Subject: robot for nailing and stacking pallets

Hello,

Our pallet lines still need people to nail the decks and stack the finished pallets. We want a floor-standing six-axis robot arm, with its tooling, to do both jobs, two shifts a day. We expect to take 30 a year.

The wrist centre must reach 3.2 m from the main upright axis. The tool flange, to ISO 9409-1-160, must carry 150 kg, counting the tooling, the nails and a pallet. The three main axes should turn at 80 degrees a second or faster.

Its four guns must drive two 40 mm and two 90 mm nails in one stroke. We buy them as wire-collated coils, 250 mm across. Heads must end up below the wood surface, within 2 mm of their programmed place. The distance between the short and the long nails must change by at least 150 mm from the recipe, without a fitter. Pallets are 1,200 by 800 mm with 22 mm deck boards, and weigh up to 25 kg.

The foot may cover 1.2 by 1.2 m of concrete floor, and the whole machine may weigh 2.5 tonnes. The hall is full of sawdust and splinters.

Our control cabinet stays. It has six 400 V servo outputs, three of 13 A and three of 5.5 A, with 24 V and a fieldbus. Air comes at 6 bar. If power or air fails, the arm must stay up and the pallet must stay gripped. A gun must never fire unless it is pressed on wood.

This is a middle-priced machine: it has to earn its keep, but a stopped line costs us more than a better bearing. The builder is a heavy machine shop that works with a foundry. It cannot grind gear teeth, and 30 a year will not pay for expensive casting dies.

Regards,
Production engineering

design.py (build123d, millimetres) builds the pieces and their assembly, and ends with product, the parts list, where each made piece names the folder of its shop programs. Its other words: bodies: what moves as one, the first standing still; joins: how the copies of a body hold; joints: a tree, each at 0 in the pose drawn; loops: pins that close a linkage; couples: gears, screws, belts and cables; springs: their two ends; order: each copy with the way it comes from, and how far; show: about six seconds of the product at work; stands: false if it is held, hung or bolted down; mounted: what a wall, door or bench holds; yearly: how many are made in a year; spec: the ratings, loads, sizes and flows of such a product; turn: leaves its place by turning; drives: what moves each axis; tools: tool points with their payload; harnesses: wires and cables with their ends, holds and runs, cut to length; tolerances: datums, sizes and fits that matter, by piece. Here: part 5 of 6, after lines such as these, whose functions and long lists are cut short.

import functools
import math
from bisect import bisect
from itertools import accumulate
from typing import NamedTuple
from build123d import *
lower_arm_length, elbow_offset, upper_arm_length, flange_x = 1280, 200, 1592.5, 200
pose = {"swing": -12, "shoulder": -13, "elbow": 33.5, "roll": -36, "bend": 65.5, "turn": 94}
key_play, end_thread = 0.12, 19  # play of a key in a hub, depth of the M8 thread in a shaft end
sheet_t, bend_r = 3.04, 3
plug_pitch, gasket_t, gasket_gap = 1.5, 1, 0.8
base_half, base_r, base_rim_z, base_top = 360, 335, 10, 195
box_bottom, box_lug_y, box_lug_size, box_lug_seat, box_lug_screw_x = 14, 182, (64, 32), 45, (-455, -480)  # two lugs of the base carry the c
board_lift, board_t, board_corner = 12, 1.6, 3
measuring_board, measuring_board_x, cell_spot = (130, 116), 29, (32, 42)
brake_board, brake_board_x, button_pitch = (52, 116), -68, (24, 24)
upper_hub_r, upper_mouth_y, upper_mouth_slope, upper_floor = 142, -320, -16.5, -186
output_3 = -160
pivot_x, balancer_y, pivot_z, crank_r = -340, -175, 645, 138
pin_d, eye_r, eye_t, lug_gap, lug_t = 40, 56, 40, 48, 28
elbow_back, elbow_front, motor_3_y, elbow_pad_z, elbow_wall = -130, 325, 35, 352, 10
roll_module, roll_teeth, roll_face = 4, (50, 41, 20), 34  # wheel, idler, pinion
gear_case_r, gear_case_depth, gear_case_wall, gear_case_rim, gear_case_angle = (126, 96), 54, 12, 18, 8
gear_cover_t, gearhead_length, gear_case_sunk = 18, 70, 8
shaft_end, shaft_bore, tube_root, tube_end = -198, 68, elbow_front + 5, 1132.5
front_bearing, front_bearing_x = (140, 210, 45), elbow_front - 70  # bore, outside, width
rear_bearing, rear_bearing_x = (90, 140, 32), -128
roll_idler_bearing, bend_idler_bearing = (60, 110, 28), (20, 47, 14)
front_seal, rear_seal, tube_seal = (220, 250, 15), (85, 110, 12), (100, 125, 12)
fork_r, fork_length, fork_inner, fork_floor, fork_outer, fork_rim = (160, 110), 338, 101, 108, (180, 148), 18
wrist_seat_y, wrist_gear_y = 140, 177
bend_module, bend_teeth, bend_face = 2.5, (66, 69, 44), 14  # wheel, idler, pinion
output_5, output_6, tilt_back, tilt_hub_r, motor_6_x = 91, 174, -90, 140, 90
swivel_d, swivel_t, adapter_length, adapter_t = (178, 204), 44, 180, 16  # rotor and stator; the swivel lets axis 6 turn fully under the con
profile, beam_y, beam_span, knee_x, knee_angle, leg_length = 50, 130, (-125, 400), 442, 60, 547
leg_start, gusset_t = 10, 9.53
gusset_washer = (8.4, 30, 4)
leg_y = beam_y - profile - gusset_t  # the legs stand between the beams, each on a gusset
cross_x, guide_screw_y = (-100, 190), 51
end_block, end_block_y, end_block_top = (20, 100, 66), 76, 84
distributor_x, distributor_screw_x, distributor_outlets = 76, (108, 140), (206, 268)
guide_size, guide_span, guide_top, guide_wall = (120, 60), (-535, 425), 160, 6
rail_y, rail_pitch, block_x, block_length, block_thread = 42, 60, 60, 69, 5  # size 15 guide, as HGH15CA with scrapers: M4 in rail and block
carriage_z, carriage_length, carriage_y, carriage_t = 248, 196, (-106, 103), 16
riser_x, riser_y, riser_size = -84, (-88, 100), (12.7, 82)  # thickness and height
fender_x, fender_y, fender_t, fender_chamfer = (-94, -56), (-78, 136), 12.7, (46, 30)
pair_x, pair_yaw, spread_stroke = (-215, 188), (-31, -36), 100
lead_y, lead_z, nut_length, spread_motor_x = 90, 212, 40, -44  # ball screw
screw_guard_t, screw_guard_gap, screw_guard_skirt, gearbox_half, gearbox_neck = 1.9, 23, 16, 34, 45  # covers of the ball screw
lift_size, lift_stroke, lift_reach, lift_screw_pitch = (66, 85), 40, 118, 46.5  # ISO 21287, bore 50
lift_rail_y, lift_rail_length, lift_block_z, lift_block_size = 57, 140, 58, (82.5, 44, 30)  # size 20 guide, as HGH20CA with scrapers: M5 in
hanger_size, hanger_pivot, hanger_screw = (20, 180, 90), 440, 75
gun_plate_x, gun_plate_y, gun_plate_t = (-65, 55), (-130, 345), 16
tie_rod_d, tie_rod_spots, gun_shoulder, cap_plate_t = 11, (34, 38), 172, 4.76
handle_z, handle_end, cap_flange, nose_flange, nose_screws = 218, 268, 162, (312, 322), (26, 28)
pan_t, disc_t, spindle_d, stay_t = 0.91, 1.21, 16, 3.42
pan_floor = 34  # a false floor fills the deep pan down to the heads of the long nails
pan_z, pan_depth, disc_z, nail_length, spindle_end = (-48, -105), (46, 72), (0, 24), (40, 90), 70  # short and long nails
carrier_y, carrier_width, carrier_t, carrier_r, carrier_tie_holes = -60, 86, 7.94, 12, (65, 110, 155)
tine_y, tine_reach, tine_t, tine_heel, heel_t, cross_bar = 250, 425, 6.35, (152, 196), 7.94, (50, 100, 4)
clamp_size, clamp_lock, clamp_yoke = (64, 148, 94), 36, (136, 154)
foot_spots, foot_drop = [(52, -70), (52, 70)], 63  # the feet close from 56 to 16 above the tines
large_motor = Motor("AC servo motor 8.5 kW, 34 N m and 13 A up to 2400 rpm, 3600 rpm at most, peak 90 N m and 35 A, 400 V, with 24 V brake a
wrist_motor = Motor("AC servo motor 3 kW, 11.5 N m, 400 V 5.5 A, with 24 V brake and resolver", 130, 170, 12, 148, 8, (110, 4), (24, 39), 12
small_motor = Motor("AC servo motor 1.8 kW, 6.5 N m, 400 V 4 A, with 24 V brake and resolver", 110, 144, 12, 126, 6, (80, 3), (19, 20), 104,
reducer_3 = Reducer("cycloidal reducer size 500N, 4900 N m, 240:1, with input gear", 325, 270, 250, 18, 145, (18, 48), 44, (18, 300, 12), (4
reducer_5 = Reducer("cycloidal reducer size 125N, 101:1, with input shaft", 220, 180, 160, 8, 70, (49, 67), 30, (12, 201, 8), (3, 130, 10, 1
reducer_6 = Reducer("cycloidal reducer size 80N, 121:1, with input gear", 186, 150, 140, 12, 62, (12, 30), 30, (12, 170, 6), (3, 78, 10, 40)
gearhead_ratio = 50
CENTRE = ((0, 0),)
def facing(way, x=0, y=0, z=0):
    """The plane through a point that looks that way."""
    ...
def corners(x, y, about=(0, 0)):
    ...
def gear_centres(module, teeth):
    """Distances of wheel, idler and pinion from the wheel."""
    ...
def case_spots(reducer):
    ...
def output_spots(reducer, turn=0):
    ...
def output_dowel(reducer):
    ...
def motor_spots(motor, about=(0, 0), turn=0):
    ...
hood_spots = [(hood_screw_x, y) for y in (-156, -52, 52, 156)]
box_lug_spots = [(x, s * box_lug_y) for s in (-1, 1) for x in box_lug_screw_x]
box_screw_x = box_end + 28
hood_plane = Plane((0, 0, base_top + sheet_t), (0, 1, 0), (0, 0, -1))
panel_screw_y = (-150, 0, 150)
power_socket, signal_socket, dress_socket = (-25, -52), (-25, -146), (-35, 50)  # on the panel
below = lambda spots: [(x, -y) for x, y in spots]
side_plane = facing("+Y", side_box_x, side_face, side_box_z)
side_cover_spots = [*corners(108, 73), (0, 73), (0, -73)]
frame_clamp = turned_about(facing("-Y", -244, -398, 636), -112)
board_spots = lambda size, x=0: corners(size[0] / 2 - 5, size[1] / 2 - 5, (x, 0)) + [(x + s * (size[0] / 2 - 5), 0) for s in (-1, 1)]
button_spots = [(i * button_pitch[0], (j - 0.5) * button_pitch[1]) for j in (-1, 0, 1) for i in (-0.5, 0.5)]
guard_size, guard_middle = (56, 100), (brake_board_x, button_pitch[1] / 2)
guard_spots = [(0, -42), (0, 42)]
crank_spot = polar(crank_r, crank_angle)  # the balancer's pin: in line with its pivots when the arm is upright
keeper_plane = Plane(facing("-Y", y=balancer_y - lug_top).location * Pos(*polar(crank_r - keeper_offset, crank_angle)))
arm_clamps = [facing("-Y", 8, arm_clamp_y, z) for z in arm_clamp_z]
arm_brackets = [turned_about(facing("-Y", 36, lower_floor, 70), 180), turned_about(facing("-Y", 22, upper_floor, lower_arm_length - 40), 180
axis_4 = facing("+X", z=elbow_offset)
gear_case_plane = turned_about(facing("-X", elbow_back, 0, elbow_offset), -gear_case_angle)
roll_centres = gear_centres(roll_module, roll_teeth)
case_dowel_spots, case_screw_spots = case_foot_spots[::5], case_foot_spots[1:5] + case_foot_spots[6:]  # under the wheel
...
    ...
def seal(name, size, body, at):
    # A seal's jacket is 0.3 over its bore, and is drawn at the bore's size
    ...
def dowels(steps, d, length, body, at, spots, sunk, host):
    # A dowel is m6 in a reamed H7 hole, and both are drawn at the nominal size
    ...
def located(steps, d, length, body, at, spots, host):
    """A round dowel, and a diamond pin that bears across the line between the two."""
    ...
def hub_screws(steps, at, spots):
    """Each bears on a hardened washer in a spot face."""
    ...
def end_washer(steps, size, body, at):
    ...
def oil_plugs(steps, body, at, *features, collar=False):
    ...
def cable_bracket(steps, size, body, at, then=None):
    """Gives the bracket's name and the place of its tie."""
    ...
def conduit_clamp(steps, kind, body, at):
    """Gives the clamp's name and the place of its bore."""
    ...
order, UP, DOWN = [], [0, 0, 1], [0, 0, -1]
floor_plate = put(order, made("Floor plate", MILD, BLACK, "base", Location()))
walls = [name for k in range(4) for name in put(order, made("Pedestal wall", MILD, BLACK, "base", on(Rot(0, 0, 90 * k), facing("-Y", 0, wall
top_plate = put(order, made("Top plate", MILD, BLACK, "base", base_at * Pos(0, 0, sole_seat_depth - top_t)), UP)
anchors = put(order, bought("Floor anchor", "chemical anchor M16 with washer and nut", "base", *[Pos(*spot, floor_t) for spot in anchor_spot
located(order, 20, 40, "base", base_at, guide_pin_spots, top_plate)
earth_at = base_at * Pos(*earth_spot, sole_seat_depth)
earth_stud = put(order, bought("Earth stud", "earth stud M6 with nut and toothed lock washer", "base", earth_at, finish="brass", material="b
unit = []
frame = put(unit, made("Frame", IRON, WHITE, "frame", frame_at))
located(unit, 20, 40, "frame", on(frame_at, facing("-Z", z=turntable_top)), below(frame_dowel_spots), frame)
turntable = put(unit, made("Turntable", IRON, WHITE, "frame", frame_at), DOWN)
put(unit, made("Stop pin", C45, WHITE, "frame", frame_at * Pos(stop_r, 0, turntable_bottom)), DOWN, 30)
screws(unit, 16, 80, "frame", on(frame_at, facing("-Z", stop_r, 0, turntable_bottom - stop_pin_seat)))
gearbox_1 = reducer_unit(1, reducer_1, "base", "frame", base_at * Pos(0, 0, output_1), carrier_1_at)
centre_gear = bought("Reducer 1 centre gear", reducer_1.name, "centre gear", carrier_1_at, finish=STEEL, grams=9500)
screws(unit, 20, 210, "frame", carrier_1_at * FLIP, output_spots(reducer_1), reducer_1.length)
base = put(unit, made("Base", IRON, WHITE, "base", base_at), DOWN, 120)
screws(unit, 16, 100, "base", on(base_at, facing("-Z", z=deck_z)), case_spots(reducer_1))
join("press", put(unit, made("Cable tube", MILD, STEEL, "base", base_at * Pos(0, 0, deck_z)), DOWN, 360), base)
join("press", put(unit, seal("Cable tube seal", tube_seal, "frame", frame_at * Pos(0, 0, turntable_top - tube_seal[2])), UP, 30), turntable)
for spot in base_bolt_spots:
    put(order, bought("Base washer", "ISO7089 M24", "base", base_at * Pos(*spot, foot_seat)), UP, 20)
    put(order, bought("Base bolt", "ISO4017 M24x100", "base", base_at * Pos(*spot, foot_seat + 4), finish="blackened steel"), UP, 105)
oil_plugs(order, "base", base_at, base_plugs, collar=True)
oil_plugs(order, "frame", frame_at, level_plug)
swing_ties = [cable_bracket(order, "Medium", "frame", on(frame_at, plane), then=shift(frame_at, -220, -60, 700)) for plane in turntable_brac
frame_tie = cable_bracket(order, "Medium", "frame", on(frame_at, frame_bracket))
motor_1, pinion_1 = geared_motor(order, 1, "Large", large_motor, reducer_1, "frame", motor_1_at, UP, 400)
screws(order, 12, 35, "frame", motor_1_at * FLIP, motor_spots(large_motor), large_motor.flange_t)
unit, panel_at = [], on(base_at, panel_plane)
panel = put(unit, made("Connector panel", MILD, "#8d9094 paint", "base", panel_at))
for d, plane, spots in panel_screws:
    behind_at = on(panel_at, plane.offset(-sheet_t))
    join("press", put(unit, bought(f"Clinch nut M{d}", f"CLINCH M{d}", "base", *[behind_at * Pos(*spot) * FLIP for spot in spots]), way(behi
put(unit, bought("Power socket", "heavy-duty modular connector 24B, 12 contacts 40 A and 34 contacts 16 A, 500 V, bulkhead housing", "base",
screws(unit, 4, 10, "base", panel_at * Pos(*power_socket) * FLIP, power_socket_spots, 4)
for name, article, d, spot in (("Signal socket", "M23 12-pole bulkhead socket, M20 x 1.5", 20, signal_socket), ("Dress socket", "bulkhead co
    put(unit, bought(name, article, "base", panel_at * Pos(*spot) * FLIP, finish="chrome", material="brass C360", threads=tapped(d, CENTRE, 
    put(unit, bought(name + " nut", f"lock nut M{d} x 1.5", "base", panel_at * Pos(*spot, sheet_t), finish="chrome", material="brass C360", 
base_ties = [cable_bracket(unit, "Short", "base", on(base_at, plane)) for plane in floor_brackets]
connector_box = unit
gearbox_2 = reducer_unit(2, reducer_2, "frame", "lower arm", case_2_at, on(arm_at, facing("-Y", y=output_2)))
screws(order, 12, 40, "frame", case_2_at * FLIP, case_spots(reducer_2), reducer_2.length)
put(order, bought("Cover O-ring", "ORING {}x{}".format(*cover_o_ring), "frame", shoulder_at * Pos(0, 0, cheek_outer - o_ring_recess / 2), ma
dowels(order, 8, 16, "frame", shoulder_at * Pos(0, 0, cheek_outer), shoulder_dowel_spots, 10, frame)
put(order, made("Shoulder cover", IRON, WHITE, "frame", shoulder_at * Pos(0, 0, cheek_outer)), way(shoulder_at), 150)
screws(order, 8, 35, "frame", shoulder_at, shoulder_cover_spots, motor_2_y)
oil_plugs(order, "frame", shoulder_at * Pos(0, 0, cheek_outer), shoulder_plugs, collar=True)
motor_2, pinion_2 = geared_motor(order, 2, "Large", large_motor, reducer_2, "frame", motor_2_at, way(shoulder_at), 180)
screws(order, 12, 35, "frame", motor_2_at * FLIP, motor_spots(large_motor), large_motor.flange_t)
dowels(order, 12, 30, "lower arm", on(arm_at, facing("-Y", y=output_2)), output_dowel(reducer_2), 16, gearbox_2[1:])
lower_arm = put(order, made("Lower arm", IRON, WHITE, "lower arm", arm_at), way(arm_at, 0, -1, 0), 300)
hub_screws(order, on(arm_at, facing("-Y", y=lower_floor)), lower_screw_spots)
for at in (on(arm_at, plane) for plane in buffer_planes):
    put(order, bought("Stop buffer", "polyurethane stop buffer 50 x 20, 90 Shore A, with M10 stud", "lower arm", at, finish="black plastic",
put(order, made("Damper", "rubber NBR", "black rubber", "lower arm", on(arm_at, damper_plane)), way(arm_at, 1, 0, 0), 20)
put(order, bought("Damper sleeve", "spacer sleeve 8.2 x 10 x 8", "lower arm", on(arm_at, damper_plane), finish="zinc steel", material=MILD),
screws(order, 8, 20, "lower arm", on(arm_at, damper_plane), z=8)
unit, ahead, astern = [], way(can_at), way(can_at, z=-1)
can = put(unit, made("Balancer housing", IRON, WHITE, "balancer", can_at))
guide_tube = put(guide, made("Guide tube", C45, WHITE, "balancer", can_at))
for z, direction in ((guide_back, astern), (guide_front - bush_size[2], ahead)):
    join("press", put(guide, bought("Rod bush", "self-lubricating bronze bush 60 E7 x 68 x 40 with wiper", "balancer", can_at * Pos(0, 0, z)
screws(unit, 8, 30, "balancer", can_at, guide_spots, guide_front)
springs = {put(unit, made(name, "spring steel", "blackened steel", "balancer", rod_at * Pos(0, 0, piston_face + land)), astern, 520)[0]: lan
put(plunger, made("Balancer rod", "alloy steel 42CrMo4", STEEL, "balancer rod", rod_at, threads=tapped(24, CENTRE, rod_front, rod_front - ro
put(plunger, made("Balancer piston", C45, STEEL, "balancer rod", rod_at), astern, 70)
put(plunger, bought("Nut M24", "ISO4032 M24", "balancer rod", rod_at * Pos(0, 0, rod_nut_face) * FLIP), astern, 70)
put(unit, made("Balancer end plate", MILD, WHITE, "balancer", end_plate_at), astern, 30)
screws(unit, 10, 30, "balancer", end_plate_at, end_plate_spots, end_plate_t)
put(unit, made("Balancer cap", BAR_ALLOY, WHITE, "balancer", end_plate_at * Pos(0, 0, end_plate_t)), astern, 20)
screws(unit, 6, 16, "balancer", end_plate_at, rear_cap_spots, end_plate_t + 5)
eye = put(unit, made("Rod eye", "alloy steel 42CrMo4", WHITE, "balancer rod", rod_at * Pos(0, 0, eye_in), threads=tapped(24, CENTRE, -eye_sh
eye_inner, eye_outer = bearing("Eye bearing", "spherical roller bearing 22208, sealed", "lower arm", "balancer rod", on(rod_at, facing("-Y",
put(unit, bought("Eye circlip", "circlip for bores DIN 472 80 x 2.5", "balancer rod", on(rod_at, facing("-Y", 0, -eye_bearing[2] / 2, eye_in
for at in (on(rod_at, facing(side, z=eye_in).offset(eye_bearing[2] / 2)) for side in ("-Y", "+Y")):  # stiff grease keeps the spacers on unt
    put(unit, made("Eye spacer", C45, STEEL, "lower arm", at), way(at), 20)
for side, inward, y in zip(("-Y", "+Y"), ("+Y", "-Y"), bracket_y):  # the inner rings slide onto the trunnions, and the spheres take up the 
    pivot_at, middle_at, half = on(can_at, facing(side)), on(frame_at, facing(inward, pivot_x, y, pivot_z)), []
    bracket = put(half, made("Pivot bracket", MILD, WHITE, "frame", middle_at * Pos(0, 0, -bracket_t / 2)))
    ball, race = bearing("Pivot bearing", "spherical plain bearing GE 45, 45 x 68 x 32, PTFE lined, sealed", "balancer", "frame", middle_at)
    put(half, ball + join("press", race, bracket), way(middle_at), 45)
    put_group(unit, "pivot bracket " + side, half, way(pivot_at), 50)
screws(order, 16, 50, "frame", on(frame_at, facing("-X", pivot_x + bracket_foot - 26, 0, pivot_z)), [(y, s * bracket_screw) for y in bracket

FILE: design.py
crank_at = on(arm_at, facing("-Y", crank_spot[0], balancer_y, crank_spot[1]))
crank_pin = join("press", put(order, made("Crank pin", "alloy steel 42CrMo4", STEEL, "lower arm", crank_at * Pos(0, 0, lug_gap / 2 + lug_t)), way(crank_at), 260), lower_arm)
join("press", eye_inner, crank_pin)
end_washer(order, 24, "lower arm", on(arm_at, keeper_plane))

# Upper arm: axes 3 and 4
unit, roll_at, shaft_at = [], on(elbow_at, axis_4), on(tube_at, facing("+X"))
ahead, astern, case_at = way(roll_at), way(roll_at, z=-1), on(elbow_at, gear_case_plane)
axis_joint("elbow", "lower arm", "elbow housing", on(elbow_at, facing("+Y")))
axis_joint("roll", "elbow housing", "upper arm", roll_at)
elbow = put(unit, made("Elbow housing", IRON, WHITE, "elbow housing", elbow_at))
case_3_at, motor_3_at = on(elbow_at, facing("-Y", y=output_3)), on(elbow_at, facing("-Y", y=motor_3_y))
gearbox_3 = reducer_unit(3, reducer_3, "elbow housing", "lower arm", case_3_at, on(arm_at, facing("-Y", 0, output_3, lower_arm_length)))
put(unit, gearbox_3, way(case_3_at), 170)
screws(unit, 12, 50, "elbow housing", case_3_at, case_spots(reducer_3), -reducer_3.flange[0])
motor_3, pinion_3 = geared_motor(unit, 3, "Large", large_motor, reducer_3, "elbow housing", motor_3_at, way(motor_3_at, z=-1), 160)
screws(unit, 12, 35, "elbow housing", motor_3_at * FLIP, motor_spots(large_motor), large_motor.flange_t)
oil_plugs(unit, "elbow housing", elbow_at, *elbow_plugs)
geared("rotor 3", "elbow", reducer_3.ratio, pinion_3, gearbox_3[-1:], unit=True)
front_inner, front_outer = bearing("Front roll bearing", "taper roller bearing 32028 X", "upper arm", "elbow housing", roll_at * Pos(0, 0, front_bearing_x))
put(unit, front_inner + join("press", front_outer, elbow), ahead, 80)
join("press", put(unit, seal("Front roll seal", front_seal, "elbow housing", roll_at * Pos(0, 0, elbow_front - front_seal[2])), ahead, 20), elbow)
tube_unit = []
tube = put(tube_unit, made("Upper arm tube", IRON, WHITE, "upper arm", tube_at))
roll_shaft = put(tube_unit, made("Roll shaft", IRON, STEEL, "upper arm", shaft_at), astern, 20)
screws(tube_unit, 12, 35, "upper arm", shaft_at * FLIP, tube_screw_spots, -shaft_flange_x - 15)
join("glue", put(tube_unit, made("Roll liner", "PET", "white plastic", "upper arm", shaft_at), astern, 550), roll_shaft)  # bedded in polyurethane adhesive
located(tube_unit, 12, 30, "upper arm", shaft_at * Pos(0, 0, tube_end), wrist_dowel_spots, tube)
put_group(unit, "tube", tube_unit, ahead, 540)
rear_inner, rear_outer = bearing("Rear roll bearing", "taper roller bearing 32018 X", "upper arm", "elbow housing", roll_at * Pos(0, 0, rear_bearing_x))
put(unit, rear_inner + join("press", rear_outer, elbow), astern, 100)
join("press", front_inner + rear_inner, roll_shaft)
# The nut bears straight on the rear cone, and sets the preload of the pair before the wheel goes on
put(unit, bought("Lock nut", "self-locking precision nut M90 x 2", "upper arm", shaft_at * Pos(0, 0, rear_bearing_x) * FLIP, finish=STEEL, material=C45, threads=tapped(lock_nut_thread, CENTRE, 0, lock_nut_width, pitch=2)), astern, 80)
# The key is tapped into a P9 keyway, and both are drawn at the nominal width
join("press", put(unit, bought("Shaft key", "parallel key DIN 6885 22 x 9 x 32", "upper arm", on(shaft_at, shaft_key_plane), finish=STEEL, material=C45), way(shaft_at, 1, 0, 0), 20), roll_shaft)
located(unit, 12, 30, "elbow housing", case_at * Pos(0, 0, -gear_case_sunk - 1), case_dowel_spots, elbow)
gear_case = put(unit, made("Gear case", IRON, WHITE, "elbow housing", case_at), astern, 110)
screws(unit, 10, 30, "elbow housing", case_at, case_screw_spots, gear_case_wall - 9)


def gear_train(at, module, teeth, wheel_turn):
    """Places of wheel, idler and pinion with their teeth in mesh, for a wheel that is turned so far."""
    turns = [wheel_turn]
    for a, b in zip(teeth, teeth[1:]):
        turns.append(180 - 180 / b - turns[-1] * a / b)
    return [at * Pos(x, 0, 0) * Rot(0, 0, turn) for x, turn in zip(gear_centres(module, teeth), turns)]


GEAR_STEEL = "case-hardening steel 16MnCr5"
wheel_at, idler_at, pinion_at = gear_train(case_at * Pos(0, 0, roll_gear_z), roll_module, roll_teeth, gear_case_angle - pose["roll"])
gearhead_at = case_at * Pos(roll_centres[2], 0, 0)
motor_4_at, gearhead = gearhead_at * Pos(0, 0, -gearhead_length), f"planetary gearbox size 140, {gearhead_ratio}:1, 650 N m rated and 1170 peak, play 1 arcmin, with splined shaft in taper roller bearings"
join("glue", put(unit, made("Eccentric ring", C45, STEEL, "elbow housing", gearhead_at), astern, 60), gear_case)  # slow retaining compound, which cures once the mesh is set
gearhead_output = bought("Gearhead output", gearhead, "roll pinion", pinion_at * Pos(0, 0, -roll_gear_z), finish=STEEL, grams=1900,
                         threads=tapped(8, CENTRE, roll_gear_z + roll_face, roll_gear_z + roll_face - end_thread))
gearhead_input = bought("Gearhead input", gearhead, "rotor 4", motor_4_at, finish=STEEL, grams=250)
put(unit, bought("Gearhead case", gearhead, "elbow housing", gearhead_at, finish=WHITE, grams=6000,
                 threads=tapped(10, gearhead_spots, 0, -18) + tapped(8, motor_spots(wrist_motor), -gearhead_length, 20 - gearhead_length)) + gearhead_output + gearhead_input, ahead, 70)
screws(unit, 10, 25, "elbow housing", gearhead_at, gearhead_spots, gear_case_wall - 1)
motor_4 = put(unit, motor_unit("Wrist", wrist_motor, "elbow housing", "rotor 4", motor_4_at), ahead, 60)
screws(unit, 8, 25, "elbow housing", motor_4_at * FLIP, motor_spots(wrist_motor), wrist_motor.flange_t)
roll_wheel = join("press", put(unit, made("Roll wheel", GEAR_STEEL, STEEL, "upper arm", wheel_at), astern, 70), roll_shaft)  # shrunk on with retaining compound


def keyed_gear(steps, name, body, at):
    """A gear on a keyed or splined shaft end, set with retaining compound, and held against its shoulder by a washer and a screw."""
    _, _, face, bore, *_ = gears[name]
    gear = put(steps, made(name, GEAR_STEEL, STEEL, body, at), way(at), 60)
    end_washer(steps, bore, body, at * Pos(0, 0, face))
    return gear


def idler_unit(steps, name, article, size, body, at, lift, screw, eccentric_at=None):
    """An idler on its bearing, pinned and screwed to its housing; an eccentric pin is pressed into the bearing first."""
    parts, outward = [], way(at)
    gear = put(parts, made(name, GEAR_STEEL, STEEL, name.lower(), at))
    inner, outer = bearing(name + " bearing", article, body, name.lower(), at * Pos(0, 0, lift))
    put(parts, inner + join("press", outer, gear), outward, 40)
    pin = made(name + " pin", "alloy steel 42CrMo4", STEEL, body, (eccentric_at or at) * Pos(0, 0, lift + size[2]))
    if eccentric_at:
        join("press", inner, put(parts, pin, outward, 80))
    put_group(steps, name.lower(), parts, outward, 80)
    if not eccentric_at:
        put(steps, pin, outward, 60)
    screws(steps, *screw[:2], body, at, z=lift + size[2] + screw[2] - screw[0])
    joint(name.lower(), "hinge", body, name.lower(), at)
    return gear


roll_pinion = join("press", keyed_gear(unit, "Roll pinion", "roll pinion", pinion_at), gearhead_output)
roll_idler = idler_unit(unit, "Roll idler", "cylindrical roller bearing NUP 2212 C2", roll_idler_bearing, "elbow housing", idler_at, idler_lift, (16, 80, roll_pin_head), case_at * Pos(roll_centres[1], 0, roll_gear_z))
joint("roll pinion", "hinge", "elbow housing", "roll pinion", pinion_at)
geared("roll idler", "roll", roll_teeth[0] / roll_teeth[1], roll_idler, roll_wheel)
geared("roll pinion", "roll idler", -roll_teeth[1] / roll_teeth[2], roll_pinion, roll_idler)
geared("rotor 4", "roll pinion", gearhead_ratio, gearhead_input, gearhead_output, unit=True)
rim_at = case_at * Pos(0, 0, gear_case_depth)
dowels(unit, 8, 20, "elbow housing", rim_at, gear_dowel_spots, 10, gear_case)
put(unit, made("Gear gasket", "rubber NBR", "black rubber", "elbow housing", rim_at), astern, 30)
cover_at = rim_at * Pos(0, 0, gasket_gap)
lid = []
gear_cover = put(lid, made("Gear cover", CAST_ALLOY, WHITE, "elbow housing", cover_at))
ring = []
cover_ring = put(ring, made("Cover ring", C45, STEEL, "elbow housing", cover_at * Pos(roll_centres[2])))
join("press", put(ring, bought("Pinion bearing", "needle roller bearing NK 68/25, 68 x 82 x 25", "elbow housing", cover_at * Pos(roll_centres[2]), finish=STEEL, material="bearing steel 100Cr6"), ahead, 30), cover_ring)
put_group(lid, "pinion bearing", ring, ahead, 30)
join("glue", cover_ring, gear_cover)  # retaining compound
join("press", put(lid, seal("Rear roll seal", rear_seal, "elbow housing", cover_at), ahead, 20), gear_cover)
put_group(unit, "gear cover", lid, astern, 30)
screws(unit, 8, 25, "elbow housing", cover_at, gear_cover_spots, 10)
oil_plugs(unit, "elbow housing", cover_at, gear_cover_plugs)
dowels(unit, 12, 30, "lower arm", on(arm_at, facing("-Y", 0, output_3, lower_arm_length)), output_dowel(reducer_3), 16, gearbox_3[1:])
put_group(order, "upper arm", unit, way(arm_at, 0, 1, 0), 60)
hub_screws(order, on(arm_at, facing("-Y", 0, upper_floor, lower_arm_length)), output_spots(reducer_3))

# Wrist: axes 5 and 6. Both housings are of aluminium, which keeps the arm's mass and the load on axis 3 down
tilt_unit, ahead = [], way(head_at)
axis_joint("bend", "upper arm", "tilt housing", on(wrist_at, facing("+Y")))
axis_joint("turn", "tilt housing", "head", head_at)
put(tilt_unit, made("Tilt housing", CAST_ALLOY, WHITE, "tilt housing", tilt_at))
case_6_at, motor_6_at = on(tilt_at, facing("+X", output_6)), on(tilt_at, facing("+X", motor_6_x)) * Rot(0, 0, 180)
motor_6, pinion_6 = geared_motor(tilt_unit, 6, "Small", small_motor, reducer_6, "tilt housing", motor_6_at, ahead, 220)
screws(tilt_unit, 6, 25, "tilt housing", motor_6_at, motor_spots(small_motor))
gearbox_6 = reducer_unit(6, reducer_6, "tilt housing", "head", case_6_at, head_at * Pos(0, 0, -flange_t))
put(tilt_unit, gearbox_6, ahead, 70)
screws(tilt_unit, 6, 30, "tilt housing", case_6_at, case_spots(reducer_6), -reducer_6.flange[0])
geared("rotor 6", "turn", reducer_6.ratio, pinion_6, gearbox_6[-1:], unit=True)
dowels(tilt_unit, 8, 20, "head", head_at * Pos(0, 0, -flange_t), output_dowel(reducer_6), 10, gearbox_6[1:])
tool_flange = put(tilt_unit, made("Tool flange", C45, "blackened steel", "head", head_at), ahead, 20)
screws(tilt_unit, 10, 25, "head", head_at, output_spots(reducer_6), -16)
oil_plugs(tilt_unit, "tilt housing", tilt_at, *tilt_plugs)
tilt_cover_at = on(tilt_at, facing("-X", tilt_back))
put(tilt_unit, made("Tilt cover", CAST_ALLOY, WHITE, "tilt housing", tilt_cover_at), way(tilt_cover_at), 20)
screws(tilt_unit, 6, 20, "tilt housing", tilt_cover_at, tilt_cover_spots, 10)

unit, left_at, right_at = [], on(wrist_at, left_side), on(wrist_at, right_side)
wrist = put(unit, made("Wrist housing", CAST_ALLOY, WHITE, "upper arm", wrist_at))
put_group(unit, "tilt housing", tilt_unit, way(wrist_at, 1, 0, 0), 300)
wheel_at, idler_at, pinion_at = gear_train(left_at * Pos(0, 0, wrist_gear_y), bend_module, bend_teeth, 0)
carrier_5_at, motor_5_at = on(tilt_at, facing("-Y", y=output_5)), left_at * Pos(bend_centres[2], 0, wrist_seat_y + wrist_motor.flange_t)
gearbox_5 = reducer_unit(5, reducer_5, "upper arm", "tilt housing", on(wrist_at, facing("-Y", y=output_5)), carrier_5_at)
input_shaft = bought("Reducer 5 input shaft", reducer_5.name, "bend wheel", wheel_at * Pos(0, 0, output_5 - wrist_gear_y) * FLIP, finish=STEEL, material="alloy steel 42CrMo4",
                     threads=tapped(8, CENTRE, 0, end_thread, Plane.XY.offset(output_5 - wrist_gear_y - bend_face)))
put(unit, gearbox_5 + input_shaft, way(left_at), 100)
screws(unit, 8, 35, "upper arm", left_at, case_spots(reducer_5), output_5 + reducer_5.flange[1])
screws(unit, 10, 85, "tilt housing", carrier_5_at * FLIP, output_spots(reducer_5), reducer_5.length)
support_inner, support_outer = bearing("Support bearing", "ball bearing 6016-2RS", "tilt housing", "upper arm", right_at * Pos(0, 0, support_y))
journal_at, support = on(tilt_at, facing("-Y", y=-journal_y)), []
support_journal = put(support, made("Support journal", C45, STEEL, "tilt housing", journal_at))
put(support, join("press", support_inner, support_journal) + support_outer, way(right_at, z=-1), 50)
put_group(unit, "support bearing", support, way(right_at), 80)  # the outer ring slides in its seat, since reducer 5 locates the tilt housing
screws(unit, 6, 50, "tilt housing", journal_at, journal_spots, journal_length + 6)
motor_5 = put(unit, motor_unit("Wrist", wrist_motor, "upper arm", "rotor 5", motor_5_at), way(left_at), 260)
places["Wrist motor rotor"][-1] = pinion_at * Pos(0, 0, wrist_seat_y + wrist_motor.flange_t - wrist_gear_y)  # its key stands at the pinion's keyway
screws(unit, 8, 25, "upper arm", motor_5_at, motor_spots(wrist_motor))
bend_wheel = keyed_gear(unit, "Bend wheel", "bend wheel", wheel_at)
bend_pinion = keyed_gear(unit, "Bend pinion", "rotor 5", pinion_at)
bend_idler = idler_unit(unit, "Bend idler", "ball bearing 6204, open", bend_idler_bearing, "upper arm", idler_at, 0, (8, 40, 3))
joint("bend wheel", "hinge", "upper arm", "bend wheel", wheel_at)
geared("bend wheel", "bend", reducer_5.ratio, input_shaft, gearbox_5[-1:], unit=True)
geared("bend idler", "bend wheel", -bend_teeth[0] / bend_teeth[1], bend_idler, bend_wheel)
geared("rotor 5", "bend idler", -bend_teeth[1] / bend_teeth[2], bend_pinion, bend_idler)
oil_plugs(unit, "upper arm", wrist_at, *wrist_plugs)
wrist_tie = cable_bracket(unit, "Short", "upper arm", on(wrist_at, wrist_bracket))
put_group(order, "wrist", unit, way(shaft_at), 40)
for spot in wrist_screw_spots:
    screws(order, 12, 45, "upper arm", shaft_at * FLIP, [spot], wrist_screw_seats.depth - tube_end, shift(shaft_at * FLIP, *spot), 130)

# What holds the cables and the conduit
put_group(order, "connector box", connector_box, way(base_at, -1, 0, 0), 80)
for side, spots in ((-1, box_lug_spots[:2]), (1, box_lug_spots[2:])):
    screws(order, 6, 35, "base", base_at, spots, box_lug_seat, shift(base_at, 0, side * 80))
arm_ties = [cable_bracket(order, size, "lower arm", on(arm_at, plane)) for size, plane in zip(("Tall", "Medium"), arm_brackets)]
elbow_tie = cable_bracket(order, "Short", "elbow housing", on(elbow_at, elbow_bracket))
cover_tie = cable_bracket(order, "Short", "elbow housing", on(cover_at, cover_bracket))
conduit_clamps = [conduit_clamp(order, kind, body, at) for kind, body, at in (
    ("Ball", "frame", on(frame_at, frame_clamp)), *[("Ring", "lower arm", on(arm_at, plane)) for plane in arm_clamps], ("Ring", "elbow housing", on(elbow_at, elbow_clamp)),
    ("Ring", "elbow housing", on(cover_at, cover_clamp)), ("Ball", "upper arm", on(tube_at, tube_clamp_plane)))]

# Boards behind the side cover, and the wrist's covers. Soft sealing putty closes the boards' cable window once the harness is in
put(order, made("Side gasket", "rubber NBR", "black rubber", "frame", on(frame_at, side_plane)), way(frame_at, 0, 1, 0), 20)
unit, side_at = [], on(frame_at, side_plane.offset(gasket_gap))
inward_at = side_at * Pos(0, 0, sheet_t) * FLIP
side_cover = put(unit, made("Side cover", MILD, WHITE, "frame", side_at))
board_at = {}
for name, size, x in (("Measuring board", measuring_board, measuring_board_x), ("Brake board", brake_board, brake_board_x)):
    join("press", put(unit, bought("Standoff", f"STANDOFF M3x{board_lift}", "frame", *[inward_at * Pos(*spot) for spot in board_spots(size, x)]), way(side_at), 20), side_cover)
    board_at[name], fitted = inward_at * Pos(x, 0, board_lift), []
    board = put(fitted, made(name, "FR4", "green plastic", "frame", board_at[name]))
    if name == "Brake board":
        join("solder", put(fitted, bought("Brake button", "sealed push button 12 x 12, 24 V 5 A", "frame", *[board_at[name] * Pos(*spot) * FLIP for spot in button_spots], finish="white plastic", grams=3), way(side_at), 10), board)
    put_group(unit, name.lower(), fitted, way(inward_at), 30)
    screws(unit, 3, 6, "frame", board_at[name], board_spots(size), board_t)
guard_at = side_at * Pos(*guard_middle, sheet_t)
put(unit, made("Guard gasket", "rubber NBR", "black rubber", "frame", guard_at), way(side_at), 20)
put(unit, made("Button guard", MILD, "#8d9094 paint", "frame", guard_at * Pos(0, 0, gasket_gap)), way(side_at), 20)
screws(unit, 4, 8, "frame", guard_at, guard_spots, gasket_gap + sheet_t)
put_group(order, "side cover", unit, way(side_at), 60)
screws(order, 6, 12, "frame", side_at, side_cover_spots, sheet_t)
cheek_at = [on(wrist_at, side.offset(outer)) for side, outer in fork_sides]
for name, at in zip(("Left wrist cover", "Wrist cover"), cheek_at):
    put(order, made("Wrist gasket", "rubber NBR", "black rubber", "upper arm", at), way(at), 50)
    put(order, made(name, CAST_ALLOY, WHITE, "upper arm", at * Pos(0, 0, gasket_gap)), way(at), 50)
    screws(order, 6, 20, "upper arm", at, wrist_cover_spots, gasket_gap + 10)
conduit_clamps.append(conduit_clamp(order, "Ring", "upper arm", on(cheek_at[0], wrist_clamp.offset(gasket_gap))))

# Frame of the head, which is built on a bench
head, outward, inward, EXTRUDED = [], way(head_at), way(head_at, z=-1), "aluminium 6063-T6"
adapter_at, guide_at = head_at * Pos(0, 0, swivel_t), head_at * Pos(0, 0, guide_z)


def screws_over_slot(steps, length, at, spots, z):
    """A wide washer carries each head across the T-slot."""
    put(steps, bought("Wide washer", "washer ISO 7093 10.5 x 30 x 2.5", "head", *[at * Pos(*spot, z) for spot in spots], finish="zinc steel", material=C45), way(at), 5)
    screws(steps, 10, length, "head", at, spots, z + 2.5)


put(head, made("Guide beam", EXTRUDED, "#55565a paint", "head", guide_at))
put(head, made("Cross member", EXTRUDED, ALUMINIUM, "head", *[head_at * Pos(x, 0, beam_z + profile) * Rot(0, 0, 90) for x in cross_x]), inward, 20)
screws_over_slot(head, 70, head_at * FLIP, [(x, s * guide_screw_y) for x in cross_x for s in (-1, 1)], profile - guide_top)
end_block_at = head_at * Pos(end_block_x, end_block_y, end_block_top)
put(head, made("End block", BAR_ALLOY, ALUMINIUM, "head", end_block_at), way(head_at, -1, 0, 0), 20)
screws(head, 10, 55, "head", on(head_at, facing("-X", end_block_x, 0, beam_z + profile)), end_block_spots)
put(head, bought("Valve terminal", "valve terminal, 7 solenoid valves and a dump valve 24 V, with fieldbus inputs and motor driver", "head", head_at, finish="#cfcab8 plastic", grams=2400), inward, 120)
screws(head, 6, 20, "head", head_at * FLIP, valve_screws, -valve_base)
put(head, made("Head beam", EXTRUDED, ALUMINIUM, "head", *[head_at * Pos(0, s * beam_y, beam_z) for s in (-1, 1)]), inward, 20)

dowels(head, 12, 50, "head", adapter_at * Pos(0, 0, adapter_t) * FLIP, adapter_dowel_spots[1:], 32, ["Head beam-1"])
dowels(head, 12, 50, "head", adapter_at * Pos(0, 0, adapter_t) * FLIP, adapter_dowel_spots[:1], 32, ["Head beam-2"])
screws_over_slot(head, 85, head_at, [(x, s * beam_y) for x in cross_x for s in (-1, 1)], guide_top)
put(head, bought("Air distributor", "air distributor block, one inlet and two outlets for hose 14 x 10", "head", head_at, finish="#22303f paint", grams=420), outward, 40)
screws(head, 8, 40, "head", head_at, [(x, beam_y) for x in distributor_screw_x], beam_z + profile / 2 + 8)
RAIL = "profile rail guide size 15 with four blocks, with scrapers at both ends of each"
under_blocks = [x for x in rail_screw_x if any(abs(abs(x - middle) - block_x) < block_length / 2 + 4 for middle in pair_x)]
for s in (-1, 1):
    rail_at = head_at * Pos(0, s * rail_y, guide_top + guide_size[1])
    blocks = [name for k, x in enumerate(pair_x) for name in bought("Rail block", RAIL, f"carriage {k + 1}", rail_at * Pos(x - block_x), rail_at * Pos(x + block_x), finish=STEEL, grams=180, threads=tapped(4, block_spots, 28, 28 - block_thread))]
    put(head, bought("Rail", RAIL, "head", rail_at, finish=STEEL, grams=1370) + blocks, outward, 20)
    screws(head, 4, 16, "head", rail_at, [(x, 0) for x in rail_screw_x if x not in under_blocks], 9.7)
    screws(head, 4, 16, "head", rail_at, [(x, 0) for x in under_blocks], 9.7)
    head[-1]["aside"] = {block: shift(rail_at, side * 96) for block, side in zip(blocks, (-1, 1, -1, 1))}
cap_at = on(guide_at, facing("-X", guide_span[0]))
put(head, made("Guide cap", SHEET_ALLOY, ALUMINIUM, "head", cap_at), way(cap_at), 20)
screws(head, 5, 12, "head", cap_at, guide_cap_spots, sheet_t)
head_ties = [cable_bracket(head, "Short", "head", on(guide_at, plane)) for plane in guide_brackets]

# The two pairs of guns are spread by one right- and left-hand screw
SPREADER = "ball screw set 16 x 5, right and left hand, with bearings and 24 V 90 W gear motor with encoder and brake"
flank = lambda x: on(head_at, facing("+Y", x, guide_size[0] / 2, lead_z))
lead_at = on(head_at, facing("+X", 0, lead_y, lead_z))
lead_screw = bought("Spread screw", SPREADER, "spread screw", lead_at, finish=STEEL, grams=1400)
lead_nuts = [bought("Spread nut", SPREADER, f"carriage {k + 1}", head_at * Pos(x, lead_y, lead_z), finish="blackened steel", grams=450,
                    threads=tapped(6, [(u, v - lead_y) for u, v in nut_spots], carriage_z - lead_z, carriage_z - lead_z - 12)) for k, x in enumerate(pair_x)]
guard_threads = lambda spots: tapped(5, spots, screw_guard_seat, screw_guard_seat - 12)
spread_motor = bought("Spread motor", SPREADER, "head", flank(spread_motor_x), finish="#1d5a86 paint", grams=3000, threads=guard_threads(gearbox_neck_spots))
spread_cap = bought("Spread motor cap", SPREADER, "head", on(flank(spread_motor_x), drive_face.offset(6)), finish=ALUMINIUM, grams=30)
put(head, lead_screw + lead_nuts[0] + lead_nuts[1] + spread_motor + spread_cap + bought("Spread bearing", SPREADER, "head", *map(flank, lead_bearing_x), finish="zinc steel", grams=400, threads=guard_threads(bearing_guard_spots)), outward, 120)
for x, spots in ((spread_motor_x, spread_motor_spots), *[(x, lead_bearing_spots) for x in lead_bearing_x]):
    screws(head, 6, 20, "head", flank(x), spots, drive_foot)
for (name, ends), side in zip(screw_guard_spans.items(), (-1, 1)):
    screw_guard_at = on(head_at, Plane((sum(ends) / 2, lead_y + screw_guard_gap + screw_guard_t, lead_z), (0, 0, -1), (0, -1, 0)))
    put(head, made(name, SHEET_ALLOY, "#cfcab8 paint", "head", screw_guard_at), way(head_at, side, 0, 0), 330)
    screws(head, 5, 12, "head", screw_guard_at * FLIP, below(screw_guard_spots(name)))
joint("spread", "slide", "head", "carriage 1", on(head_at, facing("-X", pair_x[0], 0, carriage_z)), range=[0, spread_stroke])
joint("spread 2", "slide", "head", "carriage 2", on(head_at, facing("+X", pair_x[1], 0, carriage_z)), range=[0, spread_stroke])
joint("spread screw", "hinge", "head", "spread screw", lead_at)
geared("spread screw", "spread", 360 / 5, lead_screw, lead_nuts[0], unit=True)
geared("spread 2", "spread screw", 5 / 360, lead_nuts[1], lead_screw, unit=True)


def lift_cylinder(name, fixed, at):
    """Case and rod of an air cylinder, with the slide between them."""
    article = "compact air cylinder ISO 21287, bore 50, stroke 40, 6 bar, with extended rod"
    joint(name, "slide", fixed, name, at, range=[0, lift_stroke])
    return (bought("Lift cylinder case", article, fixed, at, finish=DARK, grams=560, threads=tapped(8, lift_spots, 0, 16))
            + bought("Lift cylinder rod", article, name, at, finish=STEEL, grams=280, threads=tapped(10, CENTRE, lift_reach, lift_reach - 20)))


def lift_guide(moving, fixed, at):
    """A post with its rail and block. Two of them share the 90 N m with which a level pair of guns hangs on its carriage."""
    steps, article, top = [], "profile rail guide size 20 with one preloaded block, 200 N m, with scrapers at both ends", lift_block_size[2]
    put(steps, made("Guide post", BAR_ALLOY, DARK, fixed, at))
    block = bought("Lift block", article, moving, at * Pos(lift_block_z), finish=STEEL, grams=300, threads=tapped(5, lift_block_spots, top, top - 6))
    put(steps, bought("Lift rail", article, fixed, at, finish=STEEL, grams=310) + block, way(at), 20)
    screws(steps, 5, 20, fixed, at, lift_rail_spots[::2], 9)
    steps[-1]["aside"] = {block[0]: shift(at, 12)}
    screws(steps, 5, 20, fixed, at, lift_rail_spots[1:2], 9)
    steps[-1]["aside"] = {block[0]: shift(at, 60)}
    return steps


def magazine_disc(steps, name, body, at, direction, distance):
    parts = []
    plate = put(parts, made("Magazine disc", STAINLESS, "stainless steel", body, at))
    join("weld", put(parts, made("Disc collar", STAINLESS, "stainless steel", body, at), way(at), 20), plate)  # TIG fillet
    put_group(steps, name, parts, direction, distance)


def gun_unit(number, nails, body, pair_at):
    """One nailer under its plate, with its magazine; nails is 0 for short and 1 for long ones."""
    steps, gun_at, magazine_at = [], pair_at * gun_in_pair, pair_at * magazine_in_pair
    article = f"pneumatic coil nailer, driving cylinder bore 58, with a nose for {nail_length[0]} or for {nail_length[1]} mm nails, 5 to 8 bar, remote fired through its contact trip"
    kind, down = ("Short", "Long")[nails], way(magazine_at)
    nailer = []
    put(nailer, bought("Nailer body", article, body, gun_at, finish="#e2951c paint", grams=1500,
                       threads=tapped(8, corners(*tie_rod_spots), gun_shoulder, gun_shoulder + 18) + tapped(6, corners(*nose_screws), nose_flange[0], nose_flange[0] - 15))
        + bought("Nailer cap", article, body, gun_at, finish="#303236 paint", grams=700)
        + bought("Nailer handle", article, body, gun_at, finish="#303236 paint", grams=600, threads=tapped(8, CENTRE, gun_plate_x[1], gun_plate_x[1] - 18, facing("+X", 0, handle_end - 15, handle_z)))
        + bought(f"{kind} nailer nose", article, body, gun_at, finish="blackened steel", grams=1500, threads=tapped(8, CENTRE, 0, -14, sensor_plane, 1))
        + bought("Nailer driver", article, f"driver {number}", gun_at, finish=STEEL, grams=220)
        + bought("Nailer trip", article, f"trip {number}", gun_at, finish="blackened steel", grams=110))
    for x in (-nose_screws[0], nose_screws[0]):
        screws(nailer, 6, 20, body, gun_at, [(x, -nose_screws[1]), (x, nose_screws[1])], nose_flange[1], shift(gun_at, 3 * x))
    joint(f"fire {number}", "slide", body, f"driver {number}", gun_at, range=[0, driver_stroke])
    joint(f"trip {number}", "slide", body, f"trip {number}", gun_at * Pos(*trip_spot[0], 350) * FLIP, range=[0, trip_stroke], holds_by="load")
    put(nailer, bought("Nail sensor", "inductive sensor M8 x 1, flush, range 3 mm, 24 V PNP, with M8 socket", body, on(gun_at, sensor_plane), finish="chrome", grams=20, threads=tapped(8, CENTRE, 0, -sensor_depth, pitch=1, male=True)), way(gun_at, -1, 0, 0), 15)
    put(nailer, made("Tie rod", "stainless steel 303", "stainless steel", body, *[gun_at * Pos(*spot) for spot in corners(*tie_rod_spots)],
                     threads=tapped(8, CENTRE, cap_flange + 3, gun_shoulder + 16, male=True) + tapped(6, CENTRE, cap_plate_t, cap_plate_t + tie_rod_thread.depth)), way(gun_at, z=-1), 25)
    put_group(steps, f"nailer {number}", nailer, way(gun_at), 20)
    put(steps, made("Cap plate", SHEET_ALLOY, ALUMINIUM, body, gun_at), way(gun_at, z=-1), 20)
    put(steps, made("Gun plate", BAR_ALLOY, "#2b2d30 paint", body, gun_at), way(gun_at, z=-1), 20)
    screws(steps, 6, 35, body, gun_at * FLIP, corners(*tie_rod_spots), gun_plate_t)
    stay_at = on(gun_at, facing("+X", gun_plate_x[1]))
    put(steps, made(("Handle stay", "Far handle stay")[1 - number % 2], SHEET_ALLOY, RED, body, stay_at), way(stay_at), 20)
    screws(steps, 6, 16, body, stay_at, stay_spots[1 - number % 2], stay_t)
    screws(steps, 8, 20, body, stay_at, [handle_screw], stay_t)
    pan_at, seat_at, pan, holder = magazine_at * Pos(0, 0, pan_z[nails]), magazine_at * Pos(0, 0, disc_z[nails]), [], []
    plate = put(pan, made("Magazine pan", MILD, "#34373c paint", body, pan_at))
    join("weld", put(pan, made(("Magazine rim", "Deep magazine rim")[nails], MILD, "#34373c paint", body, pan_at * Rot(0, 0, rim_turn)), down, 20), plate)  # TIG stitches
    if nails:
        join("weld", put(pan, made("Magazine floor", MILD, "#34373c paint", body, pan_at * Pos(0, 0, pan_floor)), down, 60), pan[1]["put"])
    put(holder, made(f"{kind} nail carrier", SHEET_ALLOY, RED, body, pan_at * FLIP))
    put_group(holder, f"pan {number}", pan, down, 20)
    put(holder, made(f"{kind} nail spindle", "stainless steel 303", "stainless steel", body, magazine_at), down, 60)
    screws(holder, 10, 25, body, pan_at * FLIP, z=carrier_t)
    put_group(steps, f"magazine {number}", holder, way(gun_at, -1, 0, 0), 160)
    screws(steps, 8, 20, body, on(gun_at, facing("-X", gun_plate_x[0], 0, -gun_plate_t / 2)), [(y, 0) for y in carrier_screw_y], carrier_t)
    put(steps, bought(f"{kind} nail coil", f"coil of 1000 wire-collated nails, {nail_length[nails]} long", body, magazine_at * Rot(0, 0, rim_turn), finish="#56534d paint", grams=(1700, 5500)[nails], prop=True), down, 190)
    magazine_disc(steps, f"disc {number}", body, seat_at, down, 80)
    keeper_at = on(seat_at, facing("-Y", 0, 14, collar_length + keeper_d / 2))
    join("press", put(steps, bought("Keeper pin", "spring linch pin 5 x 50", body, keeper_at, finish="zinc steel", material="spring steel"), way(keeper_at), 30), holder[-2]["put"])
    return steps


lifts, lift_at, gun_at = [], [], []
for k, (x, yaw) in enumerate(zip(pair_x, pair_yaw)):
    unit, carriage, lift = [], f"carriage {k + 1}", f"lift {k + 1}"
    carriage_at, pair_at = head_at * Pos(x, 0, carriage_z), head_at * Pos(x, 0, 0) * Rot(0, 0, yaw)
    lift_at.append(pair_at * Pos(0, 0, carriage_z + carriage_t))
    put(unit, made(("Front carriage", "Rear carriage")[k], BAR_ALLOY, DARK, carriage, carriage_at))
    put(unit, made("Carriage riser", SHEET_ALLOY, DARK, carriage, on(carriage_at, facing("+X", riser_x - riser_size[0] / 2, 0, carriage_t))), outward, 20)
    screws(unit, 6, 30, carriage, carriage_at * FLIP, below(riser_spots))
    lifts.append(put(unit, lift_cylinder(lift, carriage, lift_at[k]), outward, 20))
    screws(unit, 8, 30, carriage, pair_at * FLIP, lift_spots, -carriage_z)
    for n, plane in enumerate(lift_rails, 2 * k + 1):
        put_group(unit, f"lift guide {n}", lift_guide(lift, carriage, on(lift_at[k], plane)), outward, 20)
    screws(unit, 6, 25, carriage, pair_at * FLIP, below(post_screw_spots), -carriage_z - post_screw_sunk)
    put_group(head, carriage, unit, outward, 40)
    screws(head, 4, 20, carriage, carriage_at, carriage_block_spots, carriage_t)
    screws(head, 6, 25, carriage, carriage_at, nut_spots, carriage_t)
    fender_at = carriage_at * Pos(0, 0, carriage_t + riser_size[1])
    put(head, made("Carriage fender", SHEET_ALLOY, ALUMINIUM, carriage, fender_at), outward, 20)
    screws(head, 6, 25, carriage, fender_at, fender_spots, fender_t)
    unit = []
    put(unit, made("Gun hanger", BAR_ALLOY, "#2b2d30 paint", lift, pair_at * Pos(0, 0, hanger_top)))
    for half in (pair_at, pair_at * Rot(0, 0, 180)):
        gun_at.append(half * gun_in_pair)
        put_group(unit, f"gun {len(gun_at)}", gun_unit(len(gun_at), k, lift, half), way(half, -1, 0, 0), 40)
        for spot, side in zip(gun_hanger_spots, (-1, 1)):
            screws(unit, 8, 40, lift, on(gun_at[-1], facing("+X", gun_plate_x[1] + hanger_size[0], 0, -gun_plate_t / 2)), [spot], then=shift(gun_at[-1], y=side * 120))
    put_group(head, f"gun pair {k + 1}", unit, outward, 130)
    for plane in lift_rails:
        screws(head, 5, 25, lift, on(lift_at[k], plane) * Pos(lift_block_z), lift_block_spots, lift_block_size[2] + hanger_size[0], clear=110)
    screws(head, 10, 45, lift, pair_at, z=hanger_top + 28)  # tightened last, where the rod stands free of side load


def bolts(steps, length, at, spots, grip, washer_t=0):
    """M8 screws through a stack that starts at that place, with lock nuts under it. Over a T-slot, thick washers carry head and nut on the slot's walls, and the nuts are tightened to 25 N m."""
    def washers(face_at, face_spots):
        if washer_t:
            put(steps, bought("Gusset washer", "hardened washer {} x {} x {}, 45 HRC".format(*gusset_washer), "head", *[face_at * Pos(*spot) for spot in face_spots], finish="zinc steel", material=C45), way(face_at), 20)

    washers(at * Pos(0, 0, grip), spots)
    screws(steps, 8, length, "head", at, spots, grip + washer_t)
    washers(at * FLIP, below(spots))
    for spot in spots:
        put(steps, bought("Gusset nut", "ISO7040 M8", "head", at * Pos(*spot, -washer_t) * FLIP), way(at, z=-1), 20)


# Pallet fork
knee_at = head_at * Pos(knee_x, 0, beam_z)
leg_at = knee_at * Rot(0, -knee_angle, 0)
for s in (-1, 1):
    gusset_at = on(knee_at, facing("-Y", y=s * (beam_y + leg_y) / 2))
    put(head, made("Knee gusset", SHEET_ALLOY, ALUMINIUM, "head", gusset_at * Pos(0, 0, -gusset_t / 2)), way(head_at, 1, 0, 0), 200)
    outside_at, (beam_spots, leg_spots) = (gusset_at, gusset_spots) if s < 0 else (gusset_at * FLIP, map(below, gusset_spots))
    bolts(head, 80, outside_at * Pos(0, 0, -gusset_t / 2), beam_spots, profile + gusset_t, gusset_washer[2])
    put(head, made("Fork leg", EXTRUDED, ALUMINIUM, "head", leg_at * Pos(0, s * leg_y, 0)), way(leg_at, 1, 0, 0), 30)
    bolts(head, 80, outside_at * Pos(0, 0, -gusset_t / 2 - profile), leg_spots, profile + gusset_t, gusset_washer[2])
fork_at, unit = leg_at * Pos(0, 0, -profile / 2) * FLIP, []
fork_bar = put(unit, made("Fork bar", EXTRUDED, "#2b2d30 paint", "head", on(fork_at, facing("+X", cross_bar_z, 0, cross_bar[0] / 2))))
for s in (-1, 1):
    heel_at = on(leg_at, facing("+Y", y=s * (tine_y + heel_t / 2) - heel_t / 2))
    join("weld", put(unit, made("Tine heel", SHEET_ALLOY, "#2b2d30 paint", "head", heel_at), way(leg_at, 0, s, 0), 20), fork_bar)  # TIG fillet
put_group(head, "fork", unit, way(fork_at), 30)
screws(head, 10, 45, "head", fork_at, corners(25, leg_y, (cross_bar_z, 0)), cross_bar[2], clear=100)
for s, side in ((-1, "-Y"), (1, "+Y")):  # the tines wear, and are bolted on
    put(head, made("Fork tine", C45, "#4a4c52 paint", "head", on(leg_at, facing("+Y", y=s * (tine_y + heel_t + tine_t / 2) - tine_t / 2))), way(leg_at, 0, s, 0), 20)
    bolts(head, 25, on(leg_at, facing(side, y=s * tine_y)), tine_spots if s > 0 else below(tine_spots), heel_t + tine_t)
unit, clamp_at = [], fork_at * Pos(clamp_x, 0, clamp_plate_t + clamp_size[0] / 2) * Rot(0, 90, 0)
put(unit, made("Cylinder plate", SHEET_ALLOY, ALUMINIUM, "head", fork_at))
# Only the air that opens the clamp frees its lock, so a burst hose or a stop leaves the pallet gripped
CLAMP = "guided air cylinder, bore 50, stroke 40, 6 bar, with spring-applied one-way rod lock, 2000 N"
joint("clamp", "slide", "head", "clamp", clamp_at, range=[0, lift_stroke])
clamp_cylinder = put(unit, bought("Cylinder case", CLAMP, "head", clamp_at, finish="#55585c paint", grams=2700, threads=tapped(8, clamp_side_spots, clamp_size[0] / 2, clamp_size[0] / 2 - 14, facing("+X")))
                     + bought("Cylinder rod", CLAMP, "clamp", clamp_at, finish=STEEL, grams=1750, threads=tapped(10, yoke_spots, *clamp_yoke[::-1])), way(fork_at), 20)
screws(unit, 8, 20, "head", on(clamp_at, facing("+X", clamp_size[0] / 2 + clamp_plate_t)), clamp_side_spots)
jaw_at = clamp_at * Pos(0, 0, clamp_yoke[1]) * Rot(0, 0, 180)
put(unit, made("Clamp jaw", SHEET_ALLOY, RED, "clamp", jaw_at, threads=tapped(10, foot_spots, jaw_t, 0)), way(jaw_at), 20)
screws(unit, 10, 30, "clamp", jaw_at, yoke_spots, jaw_t)
put(unit, bought("Clamp foot", "levelling foot M10 x 80 with 40 mm rubber pad", "clamp", *[jaw_at * Pos(*spot, jaw_t + foot_drop) for spot in foot_spots], finish="zinc steel", grams=110,
                 threads=tapped(10, CENTRE, -12, -92, male=True)), way(jaw_at), 40)
put(unit, bought("Foot nut", "ISO4032 M10", "clamp", *[jaw_at * Pos(*spot) * FLIP for spot in foot_spots]), way(jaw_at, z=-1), 30)
put_group(head, "clamp", unit, way(fork_at), 30)
screws(head, 10, 45, "head", fork_at, clamp_plate_spots, clamp_plate_t)

# The whole head goes on two dowels, and is held by eight screws from the wrist's side
dowels(order, 12, 70, "head", head_at, tool_dowel_spots, 15, tool_flange)
SWIVEL = "robot swivel ISO 9409-1-160, two air passages and slip rings for fieldbus and 24 V 5 A, with conduit gland"
put(order, bought("Swivel rotor", SWIVEL, "head", head_at, finish=ALUMINIUM, grams=2900) + bought("Swivel stator", SWIVEL, "tilt housing", head_at, finish="#8d9094 paint", grams=1500)
    + bought("Conduit gland", SWIVEL, "tilt housing", on(head_at, supply_port), finish="black plastic", grams=120), outward, 65)
swivel_stay_at = on(tilt_at, swivel_stay_plane)
put(order, made("Swivel stay", MILD, "zinc steel", "tilt housing", swivel_stay_at), way(swivel_stay_at), 20)
screws(order, 6, 12, "tilt housing", swivel_stay_at, swivel_stay_spots, sheet_t)
put(order, made("Head adapter", BAR_ALLOY, ALUMINIUM, "head", adapter_at), outward, 30)
screws(order, 12, 75, "head", adapter_at, tool_spots, adapter_t)
put_group(order, "nailing head", head, outward, 40)
head_screws = screws(order, 10, 55, "head", adapter_at * FLIP, adapter_spots)

# The hood closes the connector box once harness and conduit are in
put(order, made("Connector hood", MILD, WHITE, "base", on(base_at, hood_plane)), way(base_at, -1, 0, 0.02), 260)
screws(order, 5, 10, "base", base_at, [(box_screw_x, y) for y in panel_screw_y], base_top + sheet_t)
screws(order, 8, 16, "base", base_at, hood_spots, base_top + sheet_t)


# ---- Wiring
# The controller stands in a cabinet of its own, and its stop circuit cuts the drives and drops the brakes. It feeds, at the base:
#   power socket:  drive outputs 1 to 3 (400 V, 13 A, and 35 A for a second) and 4 to 6 (5.5, 5.5 and 4 A, and 12 A for a second) and six brake outputs (24 V, 0.75 A),
#                  by one motor cable each; 24 V 4 A for the brake board, whose guarded buttons return to the brake outputs by the brake cable
#   signal socket: 24 V 0.3 A and RS-485 for the measuring board, which excites and reads each resolver by its own cable, and goes on counting turns on its cell
#   dress socket:  air at 6 bar, 24 V 5 A and fieldbus, through the conduit and the swivel to the valve terminal. This fires the guns through their contact trips, works
#                  the three cylinders, drives the spread motor and reads the four nail sensors; without 24 V it vents the guns
# Each of these supplies is fused in the cabinet.


def plug(copy, kind, at, **more):
    return {"on": copy, "by": kind, "at": point(at), "out": way(at), "row": way(at, 1, 0, 0), **more}


def tied(tie, radius):
    return {"tie": tie[0], "at": point(tie[1], radius), "along": way(tie[1], 0, 1, 0)}


def tied_upright(tie, radius):
    return {"tie": tie[0], "at": point(tie[1], radius, 0, -27), "along": way(tie[1])}


def tied_to_motor(unit, at, radius, motor=wrist_motor):
    return {"tie": unit[0], "at": point(on(at, motor_bridges[motor]), z=radius), "along": way(at, 1, 0, 0)}


def breakout(at, spot, along):
    return {"at": point(at, *spot), "along": way(at, *along)}


def led(at, *spots):
    return [point(at, *spot) for spot in spots]


def sleeved(*via, cover="braid"):
    return {"via": list(via), "cover": cover}


def cable(kind, start, end, cores, first_pin=1):
    """Cores are (net, colour, amps); they take pins in a row at both ends."""
    return {"kind": kind, "from": start, "to": end, "cores": [[net, str(first_pin + k), str(k + 1), colour, amps] for k, (net, colour, amps) in enumerate(cores)]}


arm_ends = {"power": plug("Power socket-1", "lead", panel_at * Pos(*power_socket, 14), pitch=0.7), "signal": plug("Signal socket-1", "lead", panel_at * Pos(*signal_socket, 16), pitch=2),
            "link": {"board": "Measuring board-1", "ref": "J7"}, "release": {"board": "Brake board-1", "ref": "J1"},
            "earth": {"on": earth_stud[0], "by": "ring M6", "at": point(earth_at, z=10), "out": way(earth_at, 0, -1, 0), "row": UP, "after": earth_stud[0]}}
arm_cables = [cable("4x0.25 screened twisted-pair robot cable", "signal", "link", [("+24V", "red", 0.3), ("GND", "blue", 0.3), ("RS485_A", "white", 0.05), ("RS485_B", "brown", 0.05)]),
              cable("8x0.75 robot cable", "power", "release", [("+24V_BRAKE", "red", 4), *[(f"BRAKE{n}", "black", 0.75) for n in range(1, 7)], ("0V_BRAKE", "blue", 0.75)], 37)]
# Motor 6 has loose fine leads, which bear the twist of axis 5; they are potted in the motor, tied in the wrist, and plugged under its right cover
inline_at = {name: on(wrist_at, facing("-X", -180, -fork_floor - 9, z)) for name, z in (("motor", 64), ("resolver", 42))}
motor_6_leads = {"name": "Motor 6 leads", "after": wrist_tie[0], "ends": {}, "holds": {"wrist": tied(wrist_tie, 5)}, "runs": [], "wires": []}
